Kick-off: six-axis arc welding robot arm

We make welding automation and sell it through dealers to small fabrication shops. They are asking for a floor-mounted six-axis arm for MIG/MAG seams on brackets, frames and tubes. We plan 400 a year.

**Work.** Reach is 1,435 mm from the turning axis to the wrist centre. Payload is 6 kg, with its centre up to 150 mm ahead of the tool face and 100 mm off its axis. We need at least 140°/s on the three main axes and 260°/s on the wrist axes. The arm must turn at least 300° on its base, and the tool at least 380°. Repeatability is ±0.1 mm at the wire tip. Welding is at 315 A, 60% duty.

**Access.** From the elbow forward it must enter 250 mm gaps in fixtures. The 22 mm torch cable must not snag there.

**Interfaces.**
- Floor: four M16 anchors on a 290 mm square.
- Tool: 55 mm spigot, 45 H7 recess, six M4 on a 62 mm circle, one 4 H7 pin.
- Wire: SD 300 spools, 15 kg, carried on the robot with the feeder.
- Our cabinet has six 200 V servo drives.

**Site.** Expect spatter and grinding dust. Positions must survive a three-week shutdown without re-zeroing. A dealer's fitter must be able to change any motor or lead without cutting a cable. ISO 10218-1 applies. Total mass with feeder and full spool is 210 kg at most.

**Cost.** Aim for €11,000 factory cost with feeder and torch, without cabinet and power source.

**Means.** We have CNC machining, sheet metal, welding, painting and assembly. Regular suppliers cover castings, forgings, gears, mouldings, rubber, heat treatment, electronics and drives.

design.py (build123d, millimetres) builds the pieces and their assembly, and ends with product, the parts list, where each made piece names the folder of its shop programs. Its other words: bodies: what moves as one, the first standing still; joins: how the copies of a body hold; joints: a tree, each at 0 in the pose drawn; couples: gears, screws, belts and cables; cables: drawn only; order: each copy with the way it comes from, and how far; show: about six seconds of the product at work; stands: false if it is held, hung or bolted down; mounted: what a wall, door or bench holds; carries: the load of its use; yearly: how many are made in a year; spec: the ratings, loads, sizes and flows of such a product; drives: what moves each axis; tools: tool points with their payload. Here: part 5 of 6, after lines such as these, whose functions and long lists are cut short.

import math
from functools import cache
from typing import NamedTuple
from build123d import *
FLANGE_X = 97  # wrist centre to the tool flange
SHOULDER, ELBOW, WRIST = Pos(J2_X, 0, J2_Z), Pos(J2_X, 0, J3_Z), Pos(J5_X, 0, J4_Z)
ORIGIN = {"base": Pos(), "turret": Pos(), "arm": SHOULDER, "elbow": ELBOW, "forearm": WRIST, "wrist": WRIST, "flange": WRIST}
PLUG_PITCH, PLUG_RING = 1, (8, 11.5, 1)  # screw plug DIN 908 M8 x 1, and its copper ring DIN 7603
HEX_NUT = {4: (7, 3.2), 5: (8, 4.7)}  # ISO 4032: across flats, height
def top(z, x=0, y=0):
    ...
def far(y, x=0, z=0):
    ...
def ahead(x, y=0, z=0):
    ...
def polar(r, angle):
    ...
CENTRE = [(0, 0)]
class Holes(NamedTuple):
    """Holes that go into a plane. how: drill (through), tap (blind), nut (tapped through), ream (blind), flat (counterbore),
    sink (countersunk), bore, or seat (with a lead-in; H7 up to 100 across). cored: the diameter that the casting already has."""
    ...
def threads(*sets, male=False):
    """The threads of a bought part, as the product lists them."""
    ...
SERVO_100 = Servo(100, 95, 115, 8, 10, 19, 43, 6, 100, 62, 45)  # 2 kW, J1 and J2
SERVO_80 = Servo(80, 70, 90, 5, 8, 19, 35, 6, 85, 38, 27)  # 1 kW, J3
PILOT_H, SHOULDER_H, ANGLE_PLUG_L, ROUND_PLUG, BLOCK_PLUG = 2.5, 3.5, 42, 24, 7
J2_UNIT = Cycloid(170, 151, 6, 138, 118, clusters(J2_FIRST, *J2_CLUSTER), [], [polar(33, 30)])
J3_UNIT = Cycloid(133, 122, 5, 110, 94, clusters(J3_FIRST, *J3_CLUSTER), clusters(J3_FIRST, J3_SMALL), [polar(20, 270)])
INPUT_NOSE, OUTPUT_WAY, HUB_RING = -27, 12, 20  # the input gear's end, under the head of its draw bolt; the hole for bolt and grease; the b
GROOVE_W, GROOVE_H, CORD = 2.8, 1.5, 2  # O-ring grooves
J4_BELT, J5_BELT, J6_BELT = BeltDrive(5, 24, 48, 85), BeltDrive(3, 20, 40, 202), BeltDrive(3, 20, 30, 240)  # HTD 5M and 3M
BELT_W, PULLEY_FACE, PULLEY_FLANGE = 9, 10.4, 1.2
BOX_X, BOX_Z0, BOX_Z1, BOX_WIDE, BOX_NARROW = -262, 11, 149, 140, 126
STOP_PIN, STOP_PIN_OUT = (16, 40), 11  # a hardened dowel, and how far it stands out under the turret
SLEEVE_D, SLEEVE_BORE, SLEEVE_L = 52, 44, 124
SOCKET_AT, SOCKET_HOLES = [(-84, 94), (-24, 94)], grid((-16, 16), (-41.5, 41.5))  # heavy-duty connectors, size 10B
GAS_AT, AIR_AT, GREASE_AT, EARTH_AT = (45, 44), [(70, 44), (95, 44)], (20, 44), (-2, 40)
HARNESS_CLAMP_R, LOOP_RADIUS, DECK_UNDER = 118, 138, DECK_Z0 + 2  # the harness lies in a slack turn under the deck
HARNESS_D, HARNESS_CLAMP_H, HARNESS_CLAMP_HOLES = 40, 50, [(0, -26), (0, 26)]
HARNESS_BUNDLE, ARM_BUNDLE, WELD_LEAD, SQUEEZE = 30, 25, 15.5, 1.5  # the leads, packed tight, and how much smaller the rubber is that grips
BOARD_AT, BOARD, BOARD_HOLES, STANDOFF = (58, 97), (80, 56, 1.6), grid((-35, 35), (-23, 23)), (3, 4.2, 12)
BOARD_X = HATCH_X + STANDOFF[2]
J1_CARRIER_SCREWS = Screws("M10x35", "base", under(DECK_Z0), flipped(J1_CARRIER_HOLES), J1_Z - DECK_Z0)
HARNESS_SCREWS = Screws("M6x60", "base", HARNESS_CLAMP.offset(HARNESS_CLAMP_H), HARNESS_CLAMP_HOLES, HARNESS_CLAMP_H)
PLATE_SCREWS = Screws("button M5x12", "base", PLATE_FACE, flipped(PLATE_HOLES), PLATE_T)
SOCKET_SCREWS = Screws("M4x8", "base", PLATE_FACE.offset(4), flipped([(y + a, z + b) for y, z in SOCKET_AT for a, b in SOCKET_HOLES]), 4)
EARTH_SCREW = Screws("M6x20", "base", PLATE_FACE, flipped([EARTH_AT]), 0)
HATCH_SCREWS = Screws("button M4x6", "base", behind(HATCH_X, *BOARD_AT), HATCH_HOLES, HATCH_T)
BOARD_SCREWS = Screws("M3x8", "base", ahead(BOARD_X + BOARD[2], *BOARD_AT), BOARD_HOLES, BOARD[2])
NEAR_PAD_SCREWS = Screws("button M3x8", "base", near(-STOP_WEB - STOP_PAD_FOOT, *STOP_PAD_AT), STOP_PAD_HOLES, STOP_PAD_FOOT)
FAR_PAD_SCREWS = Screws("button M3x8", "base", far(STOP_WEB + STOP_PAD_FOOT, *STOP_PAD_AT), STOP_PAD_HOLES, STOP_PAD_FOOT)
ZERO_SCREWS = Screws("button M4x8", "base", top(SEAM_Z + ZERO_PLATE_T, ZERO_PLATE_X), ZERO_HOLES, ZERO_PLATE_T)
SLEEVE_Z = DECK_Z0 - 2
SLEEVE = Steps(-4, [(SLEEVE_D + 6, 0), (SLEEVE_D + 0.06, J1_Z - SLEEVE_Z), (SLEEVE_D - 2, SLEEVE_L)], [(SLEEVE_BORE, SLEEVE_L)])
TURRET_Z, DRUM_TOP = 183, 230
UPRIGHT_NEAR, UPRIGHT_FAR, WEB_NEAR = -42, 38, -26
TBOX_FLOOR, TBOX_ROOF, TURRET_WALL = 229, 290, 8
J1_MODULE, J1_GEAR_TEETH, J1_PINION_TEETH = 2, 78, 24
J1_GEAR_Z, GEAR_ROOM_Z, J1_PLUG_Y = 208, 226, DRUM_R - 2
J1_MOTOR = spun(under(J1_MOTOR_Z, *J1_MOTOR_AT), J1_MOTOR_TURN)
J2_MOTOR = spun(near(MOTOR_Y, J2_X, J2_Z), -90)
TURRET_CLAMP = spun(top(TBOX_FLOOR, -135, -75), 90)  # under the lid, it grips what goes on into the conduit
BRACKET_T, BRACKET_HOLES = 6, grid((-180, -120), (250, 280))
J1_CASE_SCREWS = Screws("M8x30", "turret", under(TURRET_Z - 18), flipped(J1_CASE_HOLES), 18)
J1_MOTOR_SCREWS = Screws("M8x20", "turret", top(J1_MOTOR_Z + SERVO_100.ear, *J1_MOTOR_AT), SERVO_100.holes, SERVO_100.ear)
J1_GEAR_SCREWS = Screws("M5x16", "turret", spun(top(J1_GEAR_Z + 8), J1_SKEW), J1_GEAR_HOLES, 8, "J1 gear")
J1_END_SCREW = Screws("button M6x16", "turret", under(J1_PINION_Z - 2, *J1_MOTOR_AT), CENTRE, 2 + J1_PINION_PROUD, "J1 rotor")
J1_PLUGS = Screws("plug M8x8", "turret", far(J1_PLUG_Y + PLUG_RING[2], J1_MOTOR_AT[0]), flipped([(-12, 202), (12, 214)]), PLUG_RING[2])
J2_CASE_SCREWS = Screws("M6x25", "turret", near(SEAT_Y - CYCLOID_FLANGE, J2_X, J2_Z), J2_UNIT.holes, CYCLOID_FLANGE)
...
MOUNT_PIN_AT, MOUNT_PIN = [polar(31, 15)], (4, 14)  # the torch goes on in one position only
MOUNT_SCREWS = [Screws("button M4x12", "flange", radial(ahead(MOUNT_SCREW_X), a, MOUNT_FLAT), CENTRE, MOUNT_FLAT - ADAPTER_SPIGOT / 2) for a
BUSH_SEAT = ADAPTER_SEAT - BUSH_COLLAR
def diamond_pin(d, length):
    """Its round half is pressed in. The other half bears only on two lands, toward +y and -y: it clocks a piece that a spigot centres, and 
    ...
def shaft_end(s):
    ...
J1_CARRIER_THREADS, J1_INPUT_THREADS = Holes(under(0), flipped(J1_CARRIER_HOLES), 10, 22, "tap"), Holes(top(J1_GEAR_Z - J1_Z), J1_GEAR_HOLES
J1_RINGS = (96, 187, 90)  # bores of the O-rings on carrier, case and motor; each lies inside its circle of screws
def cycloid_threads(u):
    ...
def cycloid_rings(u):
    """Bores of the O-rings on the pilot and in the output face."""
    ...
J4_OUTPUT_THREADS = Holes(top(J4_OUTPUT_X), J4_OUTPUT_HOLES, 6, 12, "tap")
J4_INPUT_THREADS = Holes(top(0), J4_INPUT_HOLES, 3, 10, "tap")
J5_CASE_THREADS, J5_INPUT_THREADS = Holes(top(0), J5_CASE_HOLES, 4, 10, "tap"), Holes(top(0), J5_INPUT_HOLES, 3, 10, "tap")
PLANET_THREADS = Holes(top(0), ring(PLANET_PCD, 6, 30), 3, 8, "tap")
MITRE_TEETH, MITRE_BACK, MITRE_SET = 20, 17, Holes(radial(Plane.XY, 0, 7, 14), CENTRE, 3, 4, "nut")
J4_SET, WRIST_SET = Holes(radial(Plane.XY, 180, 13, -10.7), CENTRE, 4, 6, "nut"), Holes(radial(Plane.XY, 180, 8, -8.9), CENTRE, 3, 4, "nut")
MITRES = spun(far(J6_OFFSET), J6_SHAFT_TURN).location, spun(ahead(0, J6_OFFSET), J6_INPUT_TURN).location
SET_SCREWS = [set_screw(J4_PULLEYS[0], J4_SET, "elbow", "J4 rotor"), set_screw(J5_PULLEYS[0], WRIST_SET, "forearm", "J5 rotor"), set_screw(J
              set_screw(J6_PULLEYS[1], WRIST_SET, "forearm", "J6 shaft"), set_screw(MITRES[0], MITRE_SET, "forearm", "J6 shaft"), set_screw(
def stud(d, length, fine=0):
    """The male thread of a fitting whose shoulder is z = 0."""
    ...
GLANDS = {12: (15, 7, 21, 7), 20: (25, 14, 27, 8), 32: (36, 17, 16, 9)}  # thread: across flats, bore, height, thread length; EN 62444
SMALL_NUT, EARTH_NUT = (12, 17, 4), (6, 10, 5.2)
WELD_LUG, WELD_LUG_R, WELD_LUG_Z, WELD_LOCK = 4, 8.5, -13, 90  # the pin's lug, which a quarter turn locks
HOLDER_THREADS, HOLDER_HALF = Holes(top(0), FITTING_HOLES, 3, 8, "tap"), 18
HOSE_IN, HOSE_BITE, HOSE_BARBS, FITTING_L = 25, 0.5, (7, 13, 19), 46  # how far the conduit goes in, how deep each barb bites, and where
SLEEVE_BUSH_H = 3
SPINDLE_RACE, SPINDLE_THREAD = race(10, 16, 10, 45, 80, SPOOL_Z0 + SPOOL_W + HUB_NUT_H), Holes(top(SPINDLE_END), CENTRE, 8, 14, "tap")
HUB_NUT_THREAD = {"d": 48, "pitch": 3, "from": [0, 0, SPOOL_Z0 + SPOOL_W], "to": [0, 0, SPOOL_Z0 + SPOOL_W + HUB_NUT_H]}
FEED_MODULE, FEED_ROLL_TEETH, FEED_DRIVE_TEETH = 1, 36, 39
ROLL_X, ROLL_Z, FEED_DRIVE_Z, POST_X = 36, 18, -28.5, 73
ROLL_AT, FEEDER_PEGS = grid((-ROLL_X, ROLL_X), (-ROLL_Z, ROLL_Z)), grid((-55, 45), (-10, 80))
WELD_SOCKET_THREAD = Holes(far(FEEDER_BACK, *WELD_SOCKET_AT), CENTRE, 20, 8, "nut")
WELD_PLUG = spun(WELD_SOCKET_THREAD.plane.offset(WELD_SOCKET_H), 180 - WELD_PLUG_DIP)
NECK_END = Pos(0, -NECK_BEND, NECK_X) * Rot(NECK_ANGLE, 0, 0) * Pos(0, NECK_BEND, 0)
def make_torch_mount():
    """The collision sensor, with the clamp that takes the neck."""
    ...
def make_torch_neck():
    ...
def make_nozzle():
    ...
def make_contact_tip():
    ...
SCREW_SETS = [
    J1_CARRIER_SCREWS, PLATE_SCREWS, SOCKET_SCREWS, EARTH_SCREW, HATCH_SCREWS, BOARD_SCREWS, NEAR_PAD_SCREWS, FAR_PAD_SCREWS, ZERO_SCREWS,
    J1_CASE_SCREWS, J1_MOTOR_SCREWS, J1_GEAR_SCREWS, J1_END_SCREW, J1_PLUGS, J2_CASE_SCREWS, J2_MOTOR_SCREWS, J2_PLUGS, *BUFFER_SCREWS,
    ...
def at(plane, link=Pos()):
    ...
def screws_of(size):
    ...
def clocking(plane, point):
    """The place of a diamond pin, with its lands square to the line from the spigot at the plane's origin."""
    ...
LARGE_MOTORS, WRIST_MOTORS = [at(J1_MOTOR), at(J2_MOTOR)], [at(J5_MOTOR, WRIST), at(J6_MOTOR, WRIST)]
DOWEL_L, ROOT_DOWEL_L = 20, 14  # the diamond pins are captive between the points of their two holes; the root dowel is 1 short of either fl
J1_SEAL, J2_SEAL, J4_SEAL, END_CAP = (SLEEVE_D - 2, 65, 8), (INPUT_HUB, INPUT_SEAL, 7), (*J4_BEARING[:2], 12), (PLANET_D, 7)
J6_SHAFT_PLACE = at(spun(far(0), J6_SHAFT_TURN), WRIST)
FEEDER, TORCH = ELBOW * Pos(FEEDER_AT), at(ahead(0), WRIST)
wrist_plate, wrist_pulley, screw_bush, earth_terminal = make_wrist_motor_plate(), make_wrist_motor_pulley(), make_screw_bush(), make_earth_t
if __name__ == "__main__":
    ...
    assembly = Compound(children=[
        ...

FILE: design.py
        at(clocking(ahead(ADAPTER_X + ADAPTER_L - MOUNT_PIN[1] / 2), *MOUNT_PIN_AT), WRIST) * diamond_pin(*MOUNT_PIN),  # Mount pin-1
        *[at(ahead(ADAPTER_X + BUSH_SEAT, y, z), WRIST) * screw_bush for y, z in TOOL_HOLES],  # Screw bush
        TORCH * make_torch_mount(),  # Torch mount-1
        TORCH * make_torch_neck(),  # Torch neck-1
        TORCH * NECK_END * make_nozzle(),  # Gas nozzle-1
        TORCH * NECK_END * make_contact_tip(),  # Contact tip-1

        *screws_of("M3x8"),  # Screw M3x8
        *screws_of("M3x10"),  # Screw M3x10
        *screws_of("M3x16"),  # Screw M3x16
        *screws_of("M3x20"),  # Screw M3x20
        *screws_of("M3x25"),  # Screw M3x25
        *screws_of("M3x30"),  # Screw M3x30
        *screws_of("M4x8"),  # Screw M4x8
        *screws_of("M4x10"),  # Screw M4x10
        *screws_of("M4x12"),  # Screw M4x12
        *screws_of("M4x16"),  # Screw M4x16
        *screws_of("M4x25"),  # Screw M4x25
        *screws_of("M5x10"),  # Screw M5x10
        *screws_of("M5x12"),  # Screw M5x12
        *screws_of("M5x16"),  # Screw M5x16
        *screws_of("M5x20"),  # Screw M5x20
        *screws_of("M5x25"),  # Screw M5x25
        *screws_of("M6x20"),  # Screw M6x20
        *screws_of("M6x25"),  # Screw M6x25
        *screws_of("M6x40"),  # Screw M6x40
        *screws_of("M6x55"),  # Screw M6x55
        *screws_of("M6x60"),  # Screw M6x60
        *screws_of("M6x70"),  # Screw M6x70
        *screws_of("M8x20"),  # Screw M8x20
        *screws_of("M8x30"),  # Screw M8x30
        *screws_of("M8x40"),  # Screw M8x40
        *screws_of("M10x35"),  # Screw M10x35
        *screws_of("button M3x6"),  # Button screw M3x6
        *screws_of("button M3x8"),  # Button screw M3x8
        *screws_of("button M4x6"),  # Button screw M4x6
        *screws_of("button M4x8"),  # Button screw M4x8
        *screws_of("button M4x12"),  # Button screw M4x12
        *screws_of("button M5x6"),  # Button screw M5x6
        *screws_of("button M5x12"),  # Button screw M5x12
        *screws_of("button M6x12"),  # Button screw M6x12
        *screws_of("button M6x16"),  # Button screw M6x16
        *screws_of("pan M4x30"),  # Pan head screw M4x30
        *screws_of("plug M8x8"),  # Screw plug M8x8
        *screws_of("set M3x4"),  # Set screw M3x4
        *screws_of("set M4x6"),  # Set screw M4x6
        *screws_of("sunk M4x12"),  # Countersunk screw M4x12
        *screws_of("sunk M6x20"),  # Countersunk screw M6x20
    ])


# ================================================================ product
SCREW_KINDS = {"": ("Screw", "ISO4762"), "button": ("Button screw", "ISO7380"), "pan": ("Pan head screw", "ISO7045"), "sunk": ("Countersunk screw", "ISO10642"), "set": ("Set screw", "ISO4026"), "plug": ("Screw plug", "DIN908")}
ORANGE, BLACK, DARK, GREY, LIGHT = "#fa5a00 paint", "#1c1c1c paint", "#2e2e2e paint", "#787878 paint", "#f0f0f0 paint"
X, Y, Z, BACK, NEAR, DOWN = [1, 0, 0], [0, 1, 0], [0, 0, 1], [-1, 0, 0], [0, -1, 0], [0, 0, -1]


def screw_name(size, column=0):
    kind, thread = size.split("M")
    return f"{SCREW_KINDS[kind.strip()][column]} M{thread}"


def copies(screws):
    """The names of a set's screws."""
    before = SCREW_SETS[:[s is screws for s in SCREW_SETS].index(True)]
    first = sum(len(s.points) for s in before if s.size == screws.size)
    return [f"{screw_name(screws.size)}-{first + k + 1}" for k in range(len(screws.points))]


def one(*names):
    return [name if name.rpartition("-")[2].isdigit() else name + "-1" for name in names]


def several(name, first, last):
    return [f"{name}-{k}" for k in range(first, last + 1)]


def made(material, finish, *names):
    return {name: {"folder": name.lower().replace(" ", "_"), "material": material, "finish": finish} for name in names}


def bought(name, finish, material, grams, threaded=None):
    return {"bought": name, "finish": finish, "material": material, "grams": grams, **({"threads": threaded} if threaded else {})}


def motor_pieces(name, rating, grams, threaded=None):
    unit = f"AC servomotor 200 V {rating}, oil-tight, with 24 V brake, absolute encoder and thermal protector"
    parts = {"frame": (BLACK, "aluminium", 0.2), "stator": ("copper", "steel", 0.22), "rotor": ("steel", "steel", 0.2), "brake": (BLACK, "steel", 0.3), "encoder": (BLACK, "aluminium", 0.08)}
    return {f"{name} {part}": bought(unit, finish, material, round(share * grams), threaded if part == "rotor" else None) for part, (finish, material, share) in parts.items()}


def unit_pieces(name, unit, **parts):
    return {f"{name} {part}": bought(unit, "steel", "steel", *entry) for part, entry in parts.items()}


def bearing_pieces(name, unit, grams):
    return {f"{name} {side} ring": bought(unit, "steel", "steel", grams / 2) for side in ("inner", "outer")}


def pulley_piece(drive, teeth, grams, threaded=None):
    return bought(f"timing pulley HTD {drive.pitch}M, {teeth} teeth, flanged", "aluminium", "aluminium", grams, threaded)


def clamp_pieces(name, bundle, half, insert):
    return {name: bought("half shell of a two-piece cable clamp, for M6 screws", "black plastic", "PA6", half),
            f"{name} insert": bought(f"slit rubber insert of a cable clamp, for cables of {bundle:g}", "black rubber", "rubber NBR", insert)}


def seal_piece(size, grams):
    return bought("shaft seal DIN 3760 A {} x {} x {}".format(*size), "black rubber", "rubber NBR", grams)


FEEDER_UNIT, TORCH_UNIT = "four-roll wire feeder, 24 V 100 W worm gear motor with tachometer and gas valve", "MIG torch 350 A for a hollow wrist, with collision sensor"
HUB_UNIT, USER_UNIT = "spool hub with friction brake, for SD 300 spools", "circular feed-through socket M20, 12 poles, plugged from both sides, with cap"
WELD_UNIT, CLIP_UNIT = "twist-lock welding current connector 35-50, 400 A, insulated, panel half and angled cable half", f"P-clip {CLIP_D} mm, band {CLIP_W} wide, rubber-lined steel, M5"
DIAMOND_PIN = "diamond locating pin {} x {}, hardened and ground steel, shank m6"
# The A356 castings come from the foundry solution treated and aged to T6
PIECES = {
    **made("ductile iron", ORANGE, "Base", "Turret"),
    **made("aluminium A356", ORANGE, "Lower arm", "Conduit bridge", "Elbow housing", "Elbow cover", "Forearm", "Near belt cover", "Far belt cover", "Wrist body"),
    **made("aluminium 6061-T6", ORANGE, "Wrist cap"),
    **made("aluminium 5052-H32", ORANGE, "Rear plate"),
    **made("mild steel S235", ORANGE, "Pocket cover"),
    **made("mild steel S235", GREY, "Side plate", "Box lid"),
    **made("mild steel S235", DARK, "Spool bracket"),
    **made("mild steel S235", LIGHT, "Shelf", "Shelf leg", "Shelf spacer"),
    **made("mild steel S235", "zinc steel", "Connector plate", "Battery hatch", "Zero plate", "J4 motor plate", "Wrist motor plate", "Plug bracket"),
    **made("aluminium 6061-T4", "aluminium", "Stop pad"),
    **made("ABS, flame-retardant (UL 94 V-0)", "#2e2e2e plastic", "Spool case", "Spool lid"),
    **made("case-hardening steel 16MnCr5", "steel", "J1 gear", "J1 pinion", "J6 gear", "J6 split gear", "J6 pinion"),
    **made("steel C45", "steel", "J1 sleeve", "J4 shaft", "J6 shaft", "Tool flange"),
    **made("steel C45", ORANGE, "J2 hub plate", "J3 hub plate"),
    **made("aluminium 6061-T6", "aluminium", "Bearing seat"),
    **made("aluminium 6061-T6", GREY, "Torch adapter"),
    **made("acetal (POM)", "white plastic", "Guide tube", "Wrist bush", "Cable drum", "Drum washer"),
    **made("phenolic laminate", "#404040 plastic", "Insulating disc"),
    **made("FR4", "green plastic", "Battery board"),

    **motor_pieces("Large motor", "2 kW, 6.4 N m, 100 flange", 8400, threads(shaft_end(SERVO_100))),
    **motor_pieces("J3 motor", "1 kW, 3.2 N m, 80 flange", 3700, threads(shaft_end(SERVO_80))),
    **motor_pieces("J4 motor", "200 W, 0.64 N m, 60 flange", 1300),
    **motor_pieces("Wrist motor", "100 W, 0.32 N m, 40 flange", 650),
    **unit_pieces("J1 reducer", "hollow cycloidal reducer, 222 flange, 32.5:1, 490 N m, with main bearings", case=[6900], carrier=[7100, threads(J1_CARRIER_THREADS)], input=[600, threads(J1_INPUT_THREADS)]),
    **unit_pieces("J2 reducer", "cycloidal reducer, 170 flange, 121:1, 500 N m, with main bearings", case=[3200], output=[4400, threads(*cycloid_threads(J2_UNIT))], input=[270]),
    **unit_pieces("J3 reducer", "cycloidal reducer, 133 flange, 81:1, 245 N m, with main bearings", case=[1500], output=[1900, threads(*cycloid_threads(J3_UNIT))], input=[270]),
    **unit_pieces("J4 reducer", "large-bore strain wave reducer, size 32, 50:1, with crossed roller bearing", case=[1200], output=[650, threads(J4_OUTPUT_THREADS)], input=[350, threads(J4_INPUT_THREADS)]),
    **unit_pieces("J5 reducer", "strain wave reducer, size 20, 50:1, with crossed roller bearing", case=[450, threads(J5_CASE_THREADS)], output=[300], input=[150, threads(J5_INPUT_THREADS)]),
    **unit_pieces("J6 gearbox", "planetary gearbox 36, 12:1, backlash 5 arcmin, keyed shafts, output shaft hardened and ground, 8 n6 with an h6 end", case=[140, threads(PLANET_THREADS)], input=[20], output=[30]),
    **bearing_pieces("J4 bearing", "thin section ball bearing 61820-2RS, 100 x 125 x 13", 310),
    **bearing_pieces("J5 bearing", "ball bearing 6805-2RS, 25 x 37 x 7", 22),
    **bearing_pieces("Shaft bearing", "ball bearing 688-2RS, 8 x 16 x 5", 4),
    **bearing_pieces("J6 bearing", "crossed roller bearing RB 6013, 60 x 90 x 13", 300),
    "Needle bearing": bought("drawn cup needle bearing HK0806, 8 x 12 x 6", "steel", "steel", 2),
    "Gear spring": bought(f"compression spring, wire {SPRING_WIRE}, outer {SPRING_D}, free length {SPRING_FREE}, 5.5 active coils, ground ends, 20.5 N/mm", "steel", "spring steel", 0.2),
    "Snap ring": {**bought("snap ring SW 45 for shafts, 1.5 thick", "blackened steel", "spring steel", 4), "flexible": True},
    "Shaft key": bought(f"parallel key DIN6885 A {KEY_W} x {KEY_W} x {KEY_L}, steel C45", "steel", "steel", 0.2),
    "Mitre gear": bought("mitre gear, module 1, 20 teeth, hardened and ground, with keyway", "steel", "steel", 12, threads(MITRE_SET)),
    "J4 motor pulley": pulley_piece(J4_BELT, J4_BELT.small, 42, threads(J4_SET)),
    "J4 pulley": pulley_piece(J4_BELT, J4_BELT.large, 100),
    "Wrist motor pulley": pulley_piece(J5_BELT, J5_BELT.small, 10, threads(WRIST_SET)),
    "J5 pulley": pulley_piece(J5_BELT, J5_BELT.large, 50),
    "J6 pulley": pulley_piece(J6_BELT, J6_BELT.large, 22, threads(WRIST_SET)),

    **{f"{axis} belt": bought(f"timing belt HTD {drive.teeth * drive.pitch}-{drive.pitch}M-{BELT_W}", "black rubber", "rubber CR", 16) for axis, drive in (("J4", J4_BELT), ("J5", J5_BELT), ("J6", J6_BELT))},
    "J1 seal": seal_piece(J1_SEAL, 18), "Input seal": seal_piece(J2_SEAL, 11), "J4 seal": seal_piece(J4_SEAL, 80), "J6 seal": seal_piece(J6_SEAL, 24),
    "End cap": bought("rubber-cased end cap 36 x 7", "black rubber", "rubber NBR", 9),
    "J6 bore seal": bought("shaft seal, thin section, G {} x {} x {}".format(*BORE_SEAL), "black rubber", "rubber NBR", 4),
    "Hub O-ring": {"bought": f"ORING {HUB_RING}x{CORD}"}, "Wrist cap O-ring": {"bought": f"ORING {J6_BEARING[1]}x{CORD}"},
    **{name + " O-ring": {"bought": f"ORING {bore:g}x{CORD}"} for name, bore in zip(("J1 carrier", "J1 case", "J1 motor", "J2 case", "J2 output", "J3 case", "J3 output"), (*J1_RINGS, *cycloid_rings(J2_UNIT), *cycloid_rings(J3_UNIT)))},
    "Root dowel": {"bought": f"ISO2338 5x{ROOT_DOWEL_L}"},
    "Gearbox pin": {"bought": "ISO2338 {}x{}".format(*PLANET_PIN)}, "Root washer": {"bought": "ISO7089 M8"},
    "Washer M4": {"bought": "ISO7089 M4"}, "Washer M5": {"bought": "ISO7089 M5"},
    "Dowel": bought(DIAMOND_PIN.format(8, DOWEL_L), "steel", "steel", 7), "Mount pin": bought(DIAMOND_PIN.format(*MOUNT_PIN), "steel", "steel", 1),
    "Tool pin": bought("insulating dowel pin {} x {}, zirconia ceramic".format(*TOOL_PIN), "white plastic", "ceramic", 1.2),
    "Stop pin": bought("hardened dowel pin {} m6 x {}, steel, ISO 8734".format(*STOP_PIN), "steel", "steel", 63),
    "End washer": bought("shaft end washer 6.6 x 24 x 2", "steel", "steel", 7),
    "Buffer": bought("polyurethane stop buffer 18 x 18 x 8", "white plastic", "polyurethane", 3),
    "Eye bolt": bought("eye bolt DIN580 M10, 230 kg, steel C15E, zinc-plated", "zinc steel", "steel", 93, stud(10, 17)),
    "Large gland": bought("split screw gland M20 x 1.5 for a tapped wall, slit insert for one or two cables with their plugs on, white nylon", "white plastic", "PA6", 13, stud(20, GLANDS[20][3])),
    "Split gland": bought("split screw gland M32 x 1.5 for a tapped wall, slit insert for cables of 10 and 5 mm with their plugs on, white nylon", "white plastic", "PA6", 20, stud(32, GLANDS[32][3])),
    "Blanked gland": bought("screw gland M12 x 1.5 for a tapped wall, with blanking pin, white nylon", "white plastic", "PA6", 5, stud(12, GLANDS[12][3])),
    "Small panel nut": bought("panel nut M12 x 1.5", "nickel", "brass", 5, threads(Holes(top(SMALL_NUT[2]), CENTRE, 12, SMALL_NUT[2]))),
    **{f"Nut M{d}": {"bought": f"ISO4032 M{d}"} for d in HEX_NUT},
    "Earth nut": {"bought": "ISO4032 M6"}, "Earth terminal": bought("earth lug for an M6 stud and 2.5 mm2, tinned", "tin", "copper", 1.2),
    "Lock washer": bought("toothed lock washer for M6, 11 x 0.7, tinned spring steel", "tin", "steel", 0.3),
    "Sealing ring": bought("flat sealing ring DIN 7603 8 x 11.5 x 1, copper, for M8", "copper", "copper", 0.5),
    "Small sealing ring": bought("flat sealing ring DIN 7603 6 x 10 x 1, copper, for M6", "copper", "copper", 0.4),
    "Screw bush": bought("insulating cup bush for an M4 socket screw, glass-epoxy", "green plastic", "FR4", 0.7),
    **clamp_pieces("Harness clamp", HARNESS_BUNDLE, 28, 29), **clamp_pieces("Turret clamp", ARM_BUNDLE, 35, 17), **clamp_pieces("Shelf clamp", WELD_LEAD, 35, 29),
    "P-clip band": bought(CLIP_UNIT, "zinc steel", "zinc steel", 5.9), "P-clip liner": {**bought(CLIP_UNIT, "black rubber", "rubber", 1.3), "flexible": True},
    "Sleeve bush": bought("push-in end bush for a 44 tube, rounded mouth", "black plastic", "PA6", 5),
    "Grease nipple": bought("bulkhead grease nipple M12 x 1.5, for 6 mm tube", "zinc steel", "steel", 18, stud(12, 8)),
    "Grease fitting": bought("push-in fitting M8 x 1 with sealing collar, for 6 mm grease tube", "nickel", "brass", 12, stud(8, 8, PLUG_PITCH)),
    "Hole plug": bought("blanking plug for a 14 hole", "grey rubber", "rubber EPDM", 1),
    "Cabinet connector": bought("heavy-duty connector 10B, 42 poles, 250 V 10 A, keyed, with locking lever", "#b8c4c8 paint", "aluminium", 190),
    "Welding socket": bought(WELD_UNIT, "white plastic", "brass", 110, stud(20, 8)), "Welding plug": bought(WELD_UNIT, "black plastic", "brass", 130),
    "Gas coupling": bought("self-closing bulkhead quick coupling M12 x 1.5, for 4 or 6 mm hose", "nickel", "brass", 25, stud(12, 8)),
    "User socket": bought(USER_UNIT, "aluminium", "aluminium", 35, stud(20, 8)), "Socket cap": bought(USER_UNIT, "#d81e10 plastic", "PA6", 5),
    "Standoff": {"bought": f"STANDOFF M3x{STANDOFF[2]}"},
    "Conduit holder": bought("conduit holder for a 37 hose, with M3 inserts", "black plastic", "PA6", 60, threads(HOLDER_THREADS)),
    "Conduit grommet": bought("rubber grommet for a 44 hole and a 37 hose", "black rubber", "rubber EPDM", 9),
    "Slot grommet": bought(f"open oval rubber grommet for a {WAY_W} x {WAY_H} slot", "black rubber", "rubber NBR", 1.5),
    "Lead connector": bought("keyed wire-to-wire plug and socket with latch and panel ears, 12 poles, 300 V 8 A", "white plastic", "PA6", 4),
    "Conduit fitting": bought("conduit gland for a 37 hose, with barbed socket and nipple, and a strain relief insert for the leads", "black plastic", "aluminium", 50),
    "Spool spindle": bought(HUB_UNIT, "zinc steel", "steel", 450, threads(SPINDLE_THREAD)),
    "Spool hub": bought(HUB_UNIT, "black plastic", "PA6", 190), "Spool nut": bought("spool hub nut", "black plastic", "PA6", 15, [{"male": False, **HUB_NUT_THREAD}]),
    "Wire spool": bought("welding wire 1.2 mm, 15 kg on spool SD 300", "copper", "steel", 15700),
    "Lid knob": bought("star knob 40 with collar, M8 x 12", "black plastic", "PA6", 25, stud(8, 12)),
    "Wire guide": bought("insulating wire conduit coupling M12 x 1.5, with ceramic inlet", "white plastic", "PA6", 12, stud(12, BRACKET_T)),
    "Feeder base": bought(FEEDER_UNIT, "white plastic", "PA6", 380), "Feeder housing": bought(FEEDER_UNIT, DARK, "steel", 1700, threads(WELD_SOCKET_THREAD)), "Feeder motor": bought(FEEDER_UNIT, "#404040 paint", "steel", 2300),
    "Feed plate": bought(FEEDER_UNIT, LIGHT, "aluminium", 630), "Pressure arms": bought(FEEDER_UNIT, "#14181c plastic", "aluminium", 400),
    "Feed gear": bought(FEEDER_UNIT, "steel", "steel", 120), "Feed roll": bought(FEEDER_UNIT, "steel", "steel", 140), "Pressure roll": bought(FEEDER_UNIT, "steel", "steel", 140),
    "Torch mount": bought(TORCH_UNIT, "#606060 paint", "aluminium", 900), "Torch neck": bought(TORCH_UNIT, GREY, "brass", 450),
    "Gas nozzle": bought(TORCH_UNIT, GREY, "copper", 90), "Contact tip": bought(TORCH_UNIT, "copper", "copper", 18),
    **{screw_name(s.size): {"bought": screw_name(s.size, 1)} for s in SCREW_SETS},
    screw_name(J1_PLUGS.size): bought("screw plug DIN908 M8x1, steel, hexagon socket 4", "zinc steel", "steel", 5, stud(8, 8, PLUG_PITCH)),
}
PIECES["Spool hub"]["threads"] = [{"male": True, **HUB_NUT_THREAD}]
PIECES["Drum washer"]["flexible"] = True


def motor(name, k=1, parts=("frame", "stator", "brake", "encoder")):
    return [f"{name} {part}-{k}" for part in parts]


def whole_motor(name, k=1):
    return motor(name, k) + motor(name, k, ["rotor"])


FEEDER_FIXED, ROLLS = one("Feeder base", "Feeder housing", "Feeder motor", "Feed plate", "Pressure arms"), one("Feed roll-1", "Pressure roll-1", "Feed roll-2", "Pressure roll-2")
TORCH_PARTS = one("Torch mount", "Torch neck", "Gas nozzle", "Contact tip")
COUPLING_COPIES, SPRING_COPIES = several("Lead connector", 1, len(COUPLINGS)), several("Gear spring", 1, len(SPRING_PLACES))
BODIES = {  # each belt stands with the link that carries its pulleys, although it runs
    "base": one("Base"),
    "turret": one("Turret", "Stop pin", "J1 reducer case", "J1 case O-ring", "J1 motor O-ring", "J1 seal", "J2 reducer case", "J2 case O-ring", "Input seal-1", "Buffer-1", "Buffer-2", "Side plate", "Conduit holder", "Conduit grommet", "Turret clamp-1", "Turret clamp-2", "Turret clamp insert", "Hole plug", "Box lid", "Eye bolt-1", "Eye bolt-2",
                  "Earth terminal-3", "Lock washer-2", "Spool bracket", "Spool case", "Spool lid", "Spool spindle", "Lid knob", "Wire guide") + motor("Large motor") + motor("Large motor", 2) + several("Split gland", 1, 2) + several("Blanked gland", 1, 5) + several("Sealing ring", 1, 4),
    "arm": one("Lower arm", "Conduit bridge", "J2 reducer output", "J2 output O-ring", "J3 reducer output", "J3 output O-ring", "Dowel-2", "Dowel-3")
           + several("Hub O-ring", 1, 2) + several("Sealing ring", 7, 8) + several("J2 hub plate", 1, 3) + several("J3 hub plate", 1, 3),
    "elbow": one("Elbow housing", "J3 reducer case", "J3 case O-ring", "Input seal-2", "J4 reducer case", "J4 motor plate", "J4 belt", "J4 bearing outer ring", "J4 seal", "Rear plate", "Guide tube", "Elbow cover", "Conduit fitting",
                 "User socket", "Socket cap", "Welding socket", "Welding plug", "Shelf clamp-1", "Shelf clamp-2", "Shelf clamp insert", "Cable drum", "Drum washer", "Plug bracket", "Nut M4", "Nut M5", "P-clip band-1", "P-clip liner-1",
                 "Gas coupling-4", "Gas coupling-5", "Sealing ring-5", "Sealing ring-6", "Shelf spacer", "Shelf", "Shelf leg") + motor("J3 motor") + motor("J4 motor") + several("Large gland", 1, 4) + several("Washer M5", 1, 4) + COUPLING_COPIES + FEEDER_FIXED,
    "forearm": one("Forearm", "J4 reducer output", "J4 shaft", "P-clip band-2", "P-clip liner-2", "Slot grommet", "J4 bearing inner ring", "Root dowel", "Near belt cover", "Far belt cover", "Pocket cover", "Wrist motor plate-1", "Wrist motor plate-2", "J5 belt", "J6 belt",
                   "J5 reducer case", "Bearing seat", "Shaft bearing outer ring-1", "Shaft bearing outer ring-2", "J5 bearing inner ring") + motor("Wrist motor") + motor("Wrist motor", 2) + several("Root washer", 1, 6) + several("Washer M4", 1, 6),
    "wrist": one("Wrist body", "Wrist bush", "J5 reducer output", "J5 bearing outer ring", "End cap", "J6 gearbox case", "J6 bearing outer ring", "Wrist cap", "J6 seal", "J6 bore seal", "Wrist cap O-ring", "Needle bearing", "Gearbox pin"),
    "flange": one("Tool flange", "Tool pin", "Mount pin", "J6 gear", "J6 split gear", "Snap ring", "J6 bearing inner ring", "Insulating disc", "Torch adapter") + SPRING_COPIES + several("Screw bush", 1, 6) + TORCH_PARTS,
    "J1 gear": one("J1 gear", "J1 reducer input"),
    "J1 rotor": one("Large motor rotor-1", "J1 pinion", "End washer"),
    "J2 rotor": one("Large motor rotor-2", "J2 reducer input", "Small sealing ring-1"),
    "J3 rotor": one("J3 motor rotor", "J3 reducer input", "Small sealing ring-2"),
    "J4 input": one("J4 reducer input", "J4 pulley"),
    "J4 rotor": one("J4 motor rotor", "J4 motor pulley"),
    "J5 input": one("J5 reducer input", "J5 pulley"),
    "J5 rotor": one("Wrist motor rotor-1", "Wrist motor pulley-1"),
    "J6 pinion": one("J6 pinion", "J6 gearbox output"),
    "J6 input": one("J6 gearbox input", "Mitre gear-2"),
    "J6 shaft": one("J6 shaft", "Mitre gear-1", "Shaft key-1", "J6 pulley", "Shaft key-2", "Shaft bearing inner ring-1", "Shaft bearing inner ring-2"),
    "J6 rotor": one("Wrist motor rotor-2", "Wrist motor pulley-2"),
    "spool": one("Spool hub", "Spool nut", "Wire spool"),
    "feed": one("Feed gear"),
    **{f"roll {k + 1}": [roll] for k, roll in enumerate(ROLLS)},
}
for screws in SCREW_SETS:
    BODIES[screws.body or screws.link] += copies(screws)


def hinge(moves, carrier, place, axis, name=None, **more):
    return {"name": name or moves, "type": "hinge", "on": carrier, "moves": moves, "at": list(place.position), "axis": axis, **more}


def geared(follows, drive, ratio, *between, **more):
    return {"follows": follows, "drive": drive, "ratio": ratio, "between": one(*between), **more}


def belted(follows, drive, belt_name, *between):
    return {"follows": follows, "drive": drive, "between": one(*between), "belt": belt_name + "-1"}


def driven(joint, name, k, rated, peak, speed, **more):
    return {"joint": joint, "by": motor(name, k, ["stator", "rotor"]), "rated": rated, "peak": peak, "speed": speed, "brake": True, **more}


JOINTS = [
    hinge("turret", "base", Pos(0, 0, TURRET_Z), Z, "J1", range=[-170, 170]),
    hinge("arm", "turret", SHOULDER, Y, "J2", range=[-90, 155]),
    hinge("elbow", "arm", ELBOW, Y, "J3", range=[-80, 80]),
    hinge("forearm", "elbow", at(J4_AXIS.offset(NOSE_X), ELBOW), X, "J4", range=[-150, 150]),
    hinge("wrist", "forearm", WRIST, Y, "J5", range=[-105, 130]),
    hinge("flange", "wrist", WRIST * Pos(FLANGE_X, 0, 0), X, "J6", range=[-220, 220]),
    hinge("J1 gear", "turret", Pos(0, 0, J1_GEAR_Z), Z), hinge("J1 rotor", "turret", at(J1_MOTOR), Z),
    hinge("J2 rotor", "turret", at(J2_MOTOR), Y), hinge("J3 rotor", "elbow", at(J3_MOTOR, ELBOW), Y),
    hinge("J4 input", "elbow", at(J4_INPUT, ELBOW), X), hinge("J4 rotor", "elbow", at(J4_MOTOR, ELBOW), X),
    hinge("J5 input", "forearm", at(J5_INPUT, WRIST), Y), hinge("J5 rotor", "forearm", WRIST_MOTORS[0], Y),
    hinge("J6 pinion", "wrist", WRIST * Pos(J6_PINION_X, J6_OFFSET, 0), X), hinge("J6 input", "wrist", WRIST * MITRES[1], X),
    hinge("J6 shaft", "wrist", at(far(PLATE_Y), WRIST), Y),  # its bearings sit in the forearm, on the J5 axis; its turn is counted from the wrist, where its gear meshes
    hinge("J6 rotor", "forearm", WRIST_MOTORS[1], Y),
    hinge("spool", "turret", at(SPOOL_AXIS), Y, holds_by=one("Spool hub", "Spool spindle")),
    hinge("feed", "elbow", FEEDER * Pos(0, 0, FEED_DRIVE_Z), Y),
    *[hinge(f"roll {k + 1}", "elbow", FEEDER * Pos(x, 0, z), Y) for k, (x, z) in enumerate(ROLL_AT)],
]
COUPLES = [
    geared("J1 gear", "J1", -32.5, "J1 reducer input", "J1 reducer carrier", unit=True),
    geared("J1 rotor", "J1 gear", -J1_GEAR_TEETH / J1_PINION_TEETH, "J1 pinion", "J1 gear"),
    geared("J2 rotor", "J2", 121, "J2 reducer input", "J2 reducer output", unit=True),
    geared("J3 rotor", "J3", -81, "J3 reducer input", "J3 reducer output", unit=True),
    geared("J4 input", "J4", -50, "J4 reducer input", "J4 reducer output", unit=True),
    belted("J4 rotor", "J4 input", "J4 belt", "J4 motor pulley", "J4 pulley"),
    geared("J5 input", "J5", -50, "J5 reducer input", "J5 reducer output", unit=True),
    belted("J5 rotor", "J5 input", "J5 belt", "Wrist motor pulley-1", "J5 pulley"),
    geared("J6 pinion", "J6", -J6_GEAR_TEETH / J6_PINION_TEETH, "J6 pinion", "J6 gear"),
    geared("J6 input", "J6 pinion", 12, "J6 gearbox input", "J6 gearbox output", unit=True),
    geared("J6 shaft", "J6 input", -1, "Mitre gear-1", "Mitre gear-2"),
    belted("J6 rotor", "J6 shaft", "J6 belt", "Wrist motor pulley-2", "J6 pulley"),  # the motor also follows J5, by 1.5 times its angle
    *[couple for k in (1, 3) for couple in (geared(f"roll {k}", "feed", -FEED_DRIVE_TEETH / FEED_ROLL_TEETH, ROLLS[k - 1], "Feed gear"), geared(f"roll {k + 1}", f"roll {k}", -1, ROLLS[k], ROLLS[k - 1]))],
]
# Each rating is the lower of the reducer's own and of the motor's through ratio and losses. At full stretch with the payload, J2 holds 480 N m and J3 145;
# what is left of their peaks brings J1, J2 and J3 to full speed in about 0.35, 0.25 and 0.15 s.
DRIVES = [
    driven("J1", "Large motor", 1, 490, 1220, 259), driven("J2", "Large motor", 2, 500, 1250, 160), driven("J3", "J3 motor", 1, 205, 610, 296),
    driven("J4", "J4 motor", 1, 43, 92, 294), driven("J5", "Wrist motor", 1, 22, 56, 294), driven("J6", "Wrist motor", 2, 11, 30, 427, **{"with": "J5"}),
    {"joint": "feed", "by": one("Feeder motor", "Feed gear"), "rated": 4, "peak": 8, "speed": 1100},
]
JOINS = [one(a, b) + [how] for how, pairs in {  # the plain dowels are m6 in H7, a light drive fit drawn at nominal size, and the standoffs are clinched
    "press": [("J1 sleeve", "Base"), ("Sleeve bush-1", "J1 sleeve"), ("Sleeve bush-2", "J1 sleeve"), ("Conduit grommet", "Turret"), ("Slot grommet", "J4 shaft"), ("Stop pin", "Turret"), ("Dowel-1", "Base"), ("Dowel-2", "Lower arm"), ("Dowel-3", "Lower arm"), ("Root dowel", "J4 shaft"), ("J1 seal", "Turret"), ("Input seal-1", "Turret"), ("Input seal-2", "Elbow housing"),
              ("J4 seal", "Elbow housing"), ("J6 seal", "Wrist cap"), ("End cap", "Wrist body"), ("Wrist bush", "Wrist body"), ("J6 bore seal", "Wrist body"), ("Needle bearing", "Wrist body"),
              ("Gearbox pin", "J6 gearbox case"), ("J6 pinion", "J6 gearbox output"), ("Mount pin", "Torch adapter"),
              ("J4 bearing inner ring", "J4 shaft"), ("J5 bearing outer ring", "Wrist body"), *[(standoff, "Battery hatch") for standoff in several("Standoff", 1, 4)]],
    "glue": [("J4 bearing outer ring", "Elbow housing"), ("J5 bearing inner ring", "Bearing seat"),  # slip fits with retaining compound
             *[(f"Shaft bearing {side} ring-{k}", seat) for side, seat in (("inner", "J6 shaft"), ("outer", "Bearing seat")) for k in (1, 2)]],
    "snap": [("Hole plug", "Side plate"), ("Snap ring", "J6 gear"), ("Drum washer", "Cable drum"), *[(connector, "Plug bracket") for connector in COUPLING_COPIES]],
    "weld": [("Shelf leg", "Shelf")]}.items() for a, b in pairs]


def put(way, travel, *names):
    return {"put": [name if name[0] == "@" else one(name)[0] for name in names], "from": list(way), "travel": travel}


def first(*names):
    return {"put": one(*names)}


def fit(*sets):
    """Drives each set of screws along its axis."""
    return [put(s.plane.z_dir, s.length + 5, *copies(s)) for s in sets]


def group(name, *steps):
    return {"group": name, "steps": list(steps)}


def wound(name):  # the slit washer goes onto its shaft like a key ring, and an endless belt is laid over its pulleys while the motor's plate is still loose
    return {"put": one(name), "in_place": "wound"}


def clamp_group(name, way):
    return group(name, first(name + "-1"), put(way, 30, name + " insert"), put(way, 30, name + "-2"))


def wrist_motor_steps(k, way, screws):
    return [group(f"wrist motor {k}", first(*whole_motor("Wrist motor", k)), put(way, 30, f"Wrist motor plate-{k}"), *fit(screws), put(way, 30, f"Wrist motor pulley-{k}"), *fit(SET_SCREWS[k])), put(way, 140, f"@wrist motor {k}")]


ORDER = [
    first("Base"), put(Z, 25, "Dowel-1"), put(NEAR, 70, "Stop pad-1"), put(Y, 70, "Stop pad-2"), put(Z, 10, "Zero plate"), *fit(NEAR_PAD_SCREWS, FAR_PAD_SCREWS, ZERO_SCREWS), put(DOWN, 20, "Grease fitting"),
    group("J1 reducer", first("J1 reducer case", "J1 reducer carrier", "J1 reducer input"), put(Z, 20, "J1 gear"), *fit(J1_GEAR_SCREWS), put(Z, 50, "J1 case O-ring"), put(DOWN, 10, "J1 carrier O-ring")),
    group("turret", first("Turret"), put(DOWN, 60, "J1 seal"), put(DOWN, 60, "@J1 reducer"), *fit(J1_CASE_SCREWS), put(DOWN, 45, "Stop pin"), put(Y, 10, *several("Sealing ring", 1, 2)), *fit(J1_PLUGS),
          put(Z, 25, "Eye bolt-1", "Eye bolt-2")),
    group("J1 sleeve", first("J1 sleeve"), put(DOWN, 20, "Sleeve bush-1"), put(Z, 20, "Sleeve bush-2")),
    put(Z, 80, "@turret"), *fit(J1_CARRIER_SCREWS), put(DOWN, 250, "@J1 sleeve"),
    clamp_group("Harness clamp", DOWN), {"put": ["@Harness clamp"], "path": [[0, 0, -25], [0, 10, 0], [0, 0, -100]]}, *fit(HARNESS_SCREWS),
    put(Y, 30, *several("Split gland", 1, 2)), put(X, 20, "Conduit grommet"),
    group("J1 motor", first(*whole_motor("Large motor")), put(DOWN, 45, "J1 pinion"), put(DOWN, 10, "End washer"), *fit(J1_END_SCREW)),
    put(Z, 20, "J1 motor O-ring"), put(Z, 280, "@J1 motor"), *fit(J1_MOTOR_SCREWS),
    put(Y, 30, "Input seal-1", *several("Sealing ring", 3, 4)), *fit(J2_PLUGS),
    *[step for k, screws in enumerate(BUFFER_SCREWS) for step in (put(screws.plane.z_dir, 10, f"Buffer-{k + 1}"), *fit(screws))],
    group("J2 reducer", first("J2 reducer case", "J2 reducer output", "J2 reducer input"), put(Y, 80, "J2 case O-ring"), put(NEAR, 10, "J2 output O-ring", "Hub O-ring-1")),
    put(NEAR, 120, "@J2 reducer"), *fit(J2_CASE_SCREWS), put(Y, 60, *whole_motor("Large motor", 2)), *fit(J2_MOTOR_SCREWS), put(NEAR, 35, "Small sealing ring-1"), *fit(J2_DRAW_BOLT),
    group("arm", first("Lower arm"), put(Y, 25, "Dowel-2", "Dowel-3"), put(NEAR, 35, *several("Sealing ring", 7, 8)), *fit(HUB_PLUGS)),
    put(NEAR, 60, "@arm"), put(NEAR, 40, *several("J2 hub plate", 1, 3)), *fit(J2_HUB_SCREWS),

    group("J3 reducer", first("J3 reducer case", "J3 reducer output", "J3 reducer input"), put(Y, 80, "J3 case O-ring"), put(NEAR, 10, "J3 output O-ring", "Hub O-ring-2")),
    group("J4 motor", first(*whole_motor("J4 motor")), put(BACK, 35, "J4 motor plate"), *fit(J4_MOTOR_SCREWS), put(BACK, 35, "J4 motor pulley"), *fit(SET_SCREWS[0])),
    group("elbow", first("Elbow housing"), put(Y, 30, "Input seal-2", *several("Large gland", 1, 4), *several("Sealing ring", 5, 6)), *fit(J3_PLUGS, PIN_BOSS_PLUG, NOSE_PLUG, *EAR_SCREWS),
          put(NEAR, 120, "@J3 reducer"), *fit(J3_CASE_SCREWS), put(Y, 60, *whole_motor("J3 motor")), *fit(J3_MOTOR_SCREWS), put(NEAR, 35, "Small sealing ring-2"), *fit(J3_DRAW_BOLT),
          put(BACK, 100, "J4 reducer case", "J4 reducer output", "J4 reducer input"), *fit(J4_CASE_SCREWS),
          put(X, 130, "J4 shaft"), *fit(J4_OUTPUT_SCREWS), wound("Drum washer"), put(X, 130, "Cable drum"), put(X, 40, "J4 bearing inner ring", "J4 bearing outer ring"), put(X, 30, "J4 seal"), put(X, 20, "Root dowel"),
          put(BACK, 40, "J4 pulley"), *fit(J4_PULLEY_SCREWS), put(BACK, 170, "@J4 motor"), wound("J4 belt"), put(BACK, 10, *several("Washer M5", 1, 4)), *fit(J4_PLATE_SCREWS),
          put(BACK, 20, "Rear plate"), *fit(REAR_SCREWS), put(BACK, 110, "Guide tube"), *fit(GUIDE_SCREWS),
          put(BACK, 50, "User socket", "Socket cap"), put(BACK, 50, "Gas coupling-4", "Gas coupling-5")),
    put(Y, 60, "@elbow"), put(NEAR, 40, *several("J3 hub plate", 1, 3)), *fit(J3_HUB_SCREWS, J3_SMALL_SCREWS),

    put(X, 30, "Forearm"), put(X, 10, *several("Root washer", 1, 6)), *fit(ROOT_SCREWS),
    group("J6 gearbox", first("J6 gearbox case", "J6 gearbox input", "J6 gearbox output"), put(X, 10, "Gearbox pin"), put(X, 25, "J6 pinion"), put(BACK, 20, "Mitre gear-2"), *fit(SET_SCREWS[5])),
    group("flange", first("Tool flange"), put(BACK, 20, "J6 bearing inner ring", "J6 bearing outer ring"), put(BACK, 15, "J6 gear"), *fit(J6_GEAR_SCREWS),
          put(BACK, 15, *SPRING_COPIES), put(BACK, 15, "J6 split gear"), put(BACK, 15, "Snap ring")),
    group("wrist cap", first("Wrist cap"), put(X, 15, "J6 seal")),
    group("wrist", first("Wrist body"), put(BACK, 120, "Needle bearing"), put(BACK, 120, "@J6 gearbox"), *fit(PLANET_SCREWS), put(BACK, 30, "End cap"),
          put(X, 50, "Wrist bush"), put(X, 50, "J6 bore seal"), put(X, 50, "@flange"), put(X, 25, "Wrist cap O-ring"), put(X, 25, "@wrist cap"), *fit(CAP_SCREWS, BEARING_PLUG, GEAR_PLUG, MITRE_PLUG),
          put(NEAR, 45, "J5 reducer case", "J5 reducer output", "J5 reducer input"), *fit(J5_OUTPUT_SCREWS), put(Y, 15, "J5 bearing inner ring", "J5 bearing outer ring")),
    {"put": ["@wrist"], "path": [[0, -FORK - J5_FACE_Y + 0.75, 0], [130, 0, 0]]}, *fit(J5_CASE_SCREWS), put(NEAR, 40, "J5 pulley"), *fit(J5_PULLEY_SCREWS),
    group("J6 shaft", first("Bearing seat"), put(NEAR, 10, "Shaft bearing inner ring-1", "Shaft bearing outer ring-1"), put(Y, 10, "Shaft bearing inner ring-2", "Shaft bearing outer ring-2"), put(NEAR, 50, "J6 shaft"),
          put(-Plane(J6_SHAFT_PLACE).x_dir, 5, "Shaft key-1", "Shaft key-2"), put(NEAR, 15, "Mitre gear-1"), put(Y, 25, "J6 pulley"), *fit(SET_SCREWS[4], SET_SCREWS[3])),
    put(Y, 50, "@J6 shaft"), *fit(SEAT_SCREWS),
    *wrist_motor_steps(2, Y, J6_MOTOR_SCREWS), wound("J6 belt"), *wrist_motor_steps(1, NEAR, J5_MOTOR_SCREWS), wound("J5 belt"),
    put(NEAR, 10, *several("Washer M4", 1, 3)), put(Y, 10, *several("Washer M4", 4, 6)), *fit(J5_PLATE_SCREWS, J6_PLATE_SCREWS),
    put(NEAR, 25, "Near belt cover"), put(Y, 25, "Far belt cover"), put(X, 15, "Pocket cover"), *fit(NEAR_COVER_SCREWS, FAR_COVER_SCREWS, POCKET_SCREWS),

    group("connector plate", first("Connector plate"), put(BACK, 20, "Cabinet connector-1", "Cabinet connector-2", *several("Gas coupling", 1, 3), "Grease nipple"), *fit(SOCKET_SCREWS, EARTH_SCREW),
          put(X, 15, *several("Small panel nut", 1, 4), "Earth nut-1"), put(X, 15, "Earth terminal-1"), put(X, 15, "Earth terminal-2"), put(X, 15, "Lock washer-1"), put(X, 15, "Earth nut-2")),
    put(BACK, 50, "@connector plate"), *fit(PLATE_SCREWS),
    group("battery", first("Battery hatch"), put(BACK, 15, *several("Standoff", 1, 4)), put(X, 10, "Battery board"), *fit(BOARD_SCREWS)), put(BACK, 32, "@battery"), *fit(HATCH_SCREWS),
    group("side plate", first("Side plate"), put(Y, 10, "Conduit holder"), *fit(FITTING_SCREWS), put(NEAR, 10, "Hole plug")), put(NEAR, 60, "@side plate"), *fit(SIDE_SCREWS),
    put(Z, 30, "Earth terminal-3"), put(Z, 30, "Lock washer-2"), clamp_group("Turret clamp", Z), put(Z, 80, "@Turret clamp"), *fit(BOX_EARTH_SCREW, TURRET_CLAMP_SCREWS), put(Z, 20, "Box lid"), *fit(LID_SCREWS), put(Z, 20, *several("Blanked gland", 1, 5)),
    {"put": one("Slot grommet"), "path": [[-30, 0, 0], [0, -12, -1], [0, -22, -12], [0, -100, 0]]}, {"put": ["P-clip band-2", "P-clip liner-2"], "path": [[0, -3, 0], [-15, 0, 0], [0, -110, 0]]}, *fit(CLIP_SCREWS[1]),
    group("plug bracket", first("Plug bracket"), put(Z, 15, "P-clip band-1", "P-clip liner-1"), *fit(CLIP_SCREWS[0], DRUM_SCREW), put(DOWN, 15, "Nut M5"), put(Y, 35, "Nut M4"), put(Z, 25, *COUPLING_COPIES)),
    put(NEAR, 80, "@plug bracket"), *fit(PLUG_BRACKET_SCREWS),
    group("elbow cover", first("Elbow cover"), put(SNOUT.z_dir, 25, "Conduit fitting"), *fit(SNOUT_SCREW)), put(NEAR, 30, "@elbow cover"), put(NEAR, 30, "Conduit bridge"), *fit(COVER_SCREWS, CLAMP_SCREWS),

    group("shelf", first("Shelf"), put(DOWN, 10, "Shelf leg")), put(Z, 20, "Shelf spacer"), put(BACK, 130, "@shelf"), *fit(SHELF_SCREWS, LEG_SCREWS),
    put(Z, 200, *FEEDER_FIXED, "Feed gear", *ROLLS), *fit(FEEDER_SCREWS), put(Y, 15, "Welding socket"),
    {**put(Y, 25, "Welding plug"), "turn": {"at": list(at(WELD_PLUG, FEEDER).position), "axis": Y, "angle": WELD_LOCK}},
    clamp_group("Shelf clamp", Z), put(Z, 30, "@Shelf clamp"), *fit(SHELF_CLAMP_SCREWS),
    put(Y, 90, "Spool bracket"), *fit(BRACKET_SCREWS), put(Y, 90, "Spool case"), put(Y, 90, "Spool spindle", "Spool hub"), *fit(HUB_SCREWS), put(Z, 75, "Wire guide"),
    put(Y, 130, "Wire spool"), put(Y, 25, "Spool nut"), put(Y, 70, "Spool lid"), put(Y, 20, "Lid knob"),
    put(X, 10, "Tool pin"), put(X, 15, "Insulating disc"), put(X, 10, "Torch adapter"), put(X, 45, *several("Screw bush", 1, 6)), *fit(TOOL_SCREWS), put(X, 10, "Mount pin"), put(X, 30, *TORCH_PARTS), *fit(*MOUNT_SCREWS),
]

# Electrics. The controller and the welding source stand apart; their cables end at the base's connectors and at the feeder's welding socket.
#   Motor rail: 200 V three-phase from six drives in the controller, through Cabinet connector-1; its dual-channel stop circuit cuts the drives and the brakes.
#     J1 and J2 11 A rated and 30 A peak (1.5 mm2, three contacts a phase), J3 5.6 A and 17 A (1 mm2, two contacts), J4 1.6 A and 4.8 A (0.5 mm2), J5 and J6 0.9 A and 2.7 A (0.34 mm2).
#   Brake rail: 24 V 3.5 A from the controller's six brake outputs, in each motor's power lead.
#   Encoder rail: 5 V 1 A and six serial pairs to the drives' feedback inputs, through Cabinet connector-2; the battery board adds 3.6 V, 0.6 mA at most, through a 125 mA fuse, while the controller is off.
#   Feeder rail: 24 V 5 A from the welding source's feed control, with tachometer, gas valve and collision switch, in the feeder lead.
#   Welding current: 315 A at 60% duty. The source's own 50 mm2 lead is clamped on the shelf, and goes on from the clamp to its angled plug in the feeder's back;
#     from there it runs to the feed plate and on through the torch cable, and returns through the work.
#     The feeder's base, the spool's hub and case, the wire guide, and the disc and bushes at the flange keep it off the arm.
#   Earth: from Cabinet connector-1 to a stud of its own on the connector plate, from there to a screw in the turret, and by a core in every power lead to each motor's frame and so to its link.
#     The seats of motors, lugs and plates are masked from the paint.
# Shielding gas runs from Gas coupling-1 to the feeder's valve and on through the torch cable, and air from Gas coupling-2 and -3 to the couplings on the elbow.
# The harness is made and tested on the bench, and drawn in from the base with its plugs on, one lead after the other. Those of J1 and J2 pass the sleeve and the holes of their split glands.
# The nine leads of J3 to J6 and the feeder end in slim plugs, which pass the conduit and meet short leads on the plug bracket; so elbow, motor or wrist lead comes off without a cut.
# All are robot grade, for a twist of 360 degrees a metre; between the harness clamp and its gland or the turret clamp each is free for 0.9 m or more,
# so J1 asks 190 at most. The thirteen lines in the conduit fill 45% of its bore.
def cable(d, *stops, finish="black rubber"):
    """Stops are (link, point in the link's frame, direction); one without a direction follows its neighbours."""
    points = [(ORIGIN[stop[0]] * Pos(stop[1])).position for stop in stops]
    ways = [Vector(stop[2]) if len(stop) > 2 else (points[k + 1] - points[k]).normalized() + (points[k] - points[k - 1]).normalized() for k, stop in enumerate(stops)]
    return {"d": d, "finish": finish, "through": [[stop[0], list(point), list(way.normalized())] for stop, point, way in zip(stops, points, ways)]}


class Lead(NamedTuple):
    d: float
    start: tuple  # on the connector plate
    finish: str = "black rubber"


POWER_AT, SIGNAL_AT = SOCKET_AT
LEADS = {
    "J1 power": Lead(10, POWER_AT), "J2 power": Lead(10, POWER_AT), "J3 power": Lead(9, POWER_AT),
    "J3 encoder": Lead(5, SIGNAL_AT), "gas": Lead(6, GAS_AT, "blue plastic"), "feeder": Lead(8, SIGNAL_AT), "J4 power": Lead(6.5, POWER_AT), "J4 encoder": Lead(5, SIGNAL_AT),
    "J5 encoder": Lead(5, SIGNAL_AT), "J6 power": Lead(6, POWER_AT), "J5 power": Lead(6, POWER_AT), "J6 encoder": Lead(5, SIGNAL_AT),
    "user": Lead(6, SIGNAL_AT), "air 1": Lead(4, AIR_AT[0], "blue plastic"), "air 2": Lead(4, AIR_AT[1], "blue plastic"),
    "earth": Lead(3.5, EARTH_AT, "green plastic"), "J2 encoder": Lead(5, SIGNAL_AT), "J1 encoder": Lead(5, SIGNAL_AT),
}


# The place of each lead in its bundle, to the left and up, as the clamps pack them; the earth lead leaves the second bundle behind the turret clamp
IN_HARNESS = dict(zip(LEADS, [(-10, 0), (5, 0), (4.5, 9.5), (10, -7.5), (-5, -11), (-2.5, 5), (0.5, -8), (11, 6.5), (-10, -7.5), (-2.5, -2.5), (-2.5, 12), (12.5, 1.5),
                              (-8.5, 8.5), (5.5, -7), (-6, -6), (1.5, -13.5), (12, -3), (5, -11.5)]))
IN_CONDUIT = dict(zip(list(LEADS)[2:], [(-1, 8), (-8, 6), (-2, -4.5), (4, -0.5), (5, -8), (-0.5, -10), (-2.5, 1), (-9.5, 0.5), (-8, -5), (9.5, 2.5), (6, 7), (9, -5), (-5, -9), (10.5, -1.5)]))


def level(link, place, *stations):
    """A lead's stops in a bundle that runs level through stations (x, y, z, heading)."""
    left, up = place
    return [(link, Vector(x, y, z + up) + Vector(*polar(left, heading + 90)), (*polar(1, heading), 0)) for x, y, z, heading in stations]


CLAMP_MIDDLE, LOOP_LOW = DECK_UNDER - HARNESS_CLAMP_H / 2, 46
SLACK_TURN = [(-105, -80, CLAMP_MIDDLE - 6, -35), (-15, -HARNESS_CLAMP_R, CLAMP_MIDDLE, 0), (15, -HARNESS_CLAMP_R, CLAMP_MIDDLE, 0),
              *[(*polar(LOOP_RADIUS, angle), z, angle + 90) for angle, z in ((-30, 82), (15, 66), (60, 52), (105, LOOP_LOW), (135, LOOP_LOW))],
              (-118, 45, LOOP_LOW, 270), (-62, 0, LOOP_LOW, 0)]


def to_turret(name, heading, *start):
    """From the connector plate through the clamp, round the slack turn, up the J1 sleeve and over its mouth toward heading."""
    lead, (left, up), way = LEADS[name], IN_HARNESS[name], Vector(*polar(1, heading))
    mouth = Vector(-up, left, SLEEVE_Z + SLEEVE_L + SLEEVE_BUSH_H)
    bend = 3 * lead.d + 0.6 * (HARNESS_BUNDLE / 2 - mouth.dot(way))
    return [*on("base", *start or [((BOX_X + 4, lead.start[0] + left / 2, lead.start[1] + up * (lead.start in SOCKET_AT)), X)]), *level("base", (left, up), *SLACK_TURN),
            ("base", (-up, left, SLEEVE_Z + SLEEVE.start - SLEEVE_BUSH_H), Z), *on("turret", (mouth, Z), (mouth + way * bend + Vector(0, 0, bend), way))]


def through_turret_clamp(name, *start):
    x, y, z = TURRET_CLAMP.offset(HARNESS_CLAMP_H / 2).origin
    return [*to_turret(name, 190, *start), *level("turret", IN_CONDUIT[name], (x, y + 15, z, 270), (x, y - 15, z, 270))]


def in_conduit(name, *stops):
    left, up = IN_CONDUIT[name]
    return [(link, Vector(point) + Vector(0, left, 0) + Vector(way).cross(Vector(Y)).normalized() * up, way) for link, point, way in stops]


def elbow_lead(name, *rest):
    """From the base to the turret, through the conduit, and on from its mouth in the elbow cover."""
    stops = [*through_turret_clamp(name), *in_conduit(name, *CONDUIT, ("elbow", SNOUT.offset(-FITTING_L).origin, -SNOUT.z_dir))]
    return cable(LEADS[name].d, *stops, *rest, finish=LEADS[name].finish)


def battery_lead(k, y, z):
    """From a plug of the battery board to the back of the encoder connector, with slack to lift the hatch out."""
    socket_y, high = SOCKET_AT[1][0], SOCKET_AT[1][1] + 12 + 3 * k
    return cable(2, *on("base", ((BOARD_X + 8, y, z), X), ((BOX_X + 58 + 3 * k, (y + socket_y) / 2, high - 8), (0, -1, 0.5)), ((BOX_X + 4, socket_y, high), BACK)), finish="red plastic")


def plug_end(servo, plane, k, side=1):
    """Where a lead meets a motor's power plug (0) or encoder plug (1), and the way in which it runs there."""
    x, y, z = servo.plugs[k]
    if servo is SERVO_100:
        return plane.from_local_coords((x, y, z + ANGLE_PLUG_L)), -plane.z_dir
    return plane.from_local_coords((x, y + side * BLOCK_PLUG, z)), plane.y_dir * -side


def on(link, *stops):
    return [(link, *stop) for stop in stops]


def turret_lead(name, heading, inside, gland_at, aside, *outside):
    """aside: its place in the gland's insert."""
    x, z = gland_at[0] + aside[0], gland_at[1] + aside[1]
    return cable(LEADS[name].d, *to_turret(name, heading), *on("turret", *inside, ((x, UPRIGHT_FAR - TURRET_WALL - 1, z), Y), ((x, UPRIGHT_FAR + GLANDS[32][2], z), Y), *outside))


def trunk_lead(name):
    """From the base, up inside the elbow cover, and over in half a circle into the top of its connector."""
    (x, y), z = COUPLINGS[name], PLUG_SHELF_Z + COUPLING_H
    r = TRUNK_BENDS[COUPLING_ROWS.index(y)]
    turn = [((x, y - r - a, z + b), (0, b, a)) for a, b in (polar(r, angle) for angle in range(0, 181, 45))]
    return elbow_lead(name, *on("elbow", *turn))


def from_connector(name):
    return (*COUPLINGS[name], PLUG_SHELF_Z - PLUG_BRACKET_T - COUPLING_H), DOWN


def through_gland(gland_at, aside=0):
    """aside: its place in a two-hole insert."""
    return [((gland_at[0] + aside, y, gland_at[1]), Y) for y in (BEAM_W - GLANDS[20][3], GLAND_Y)]
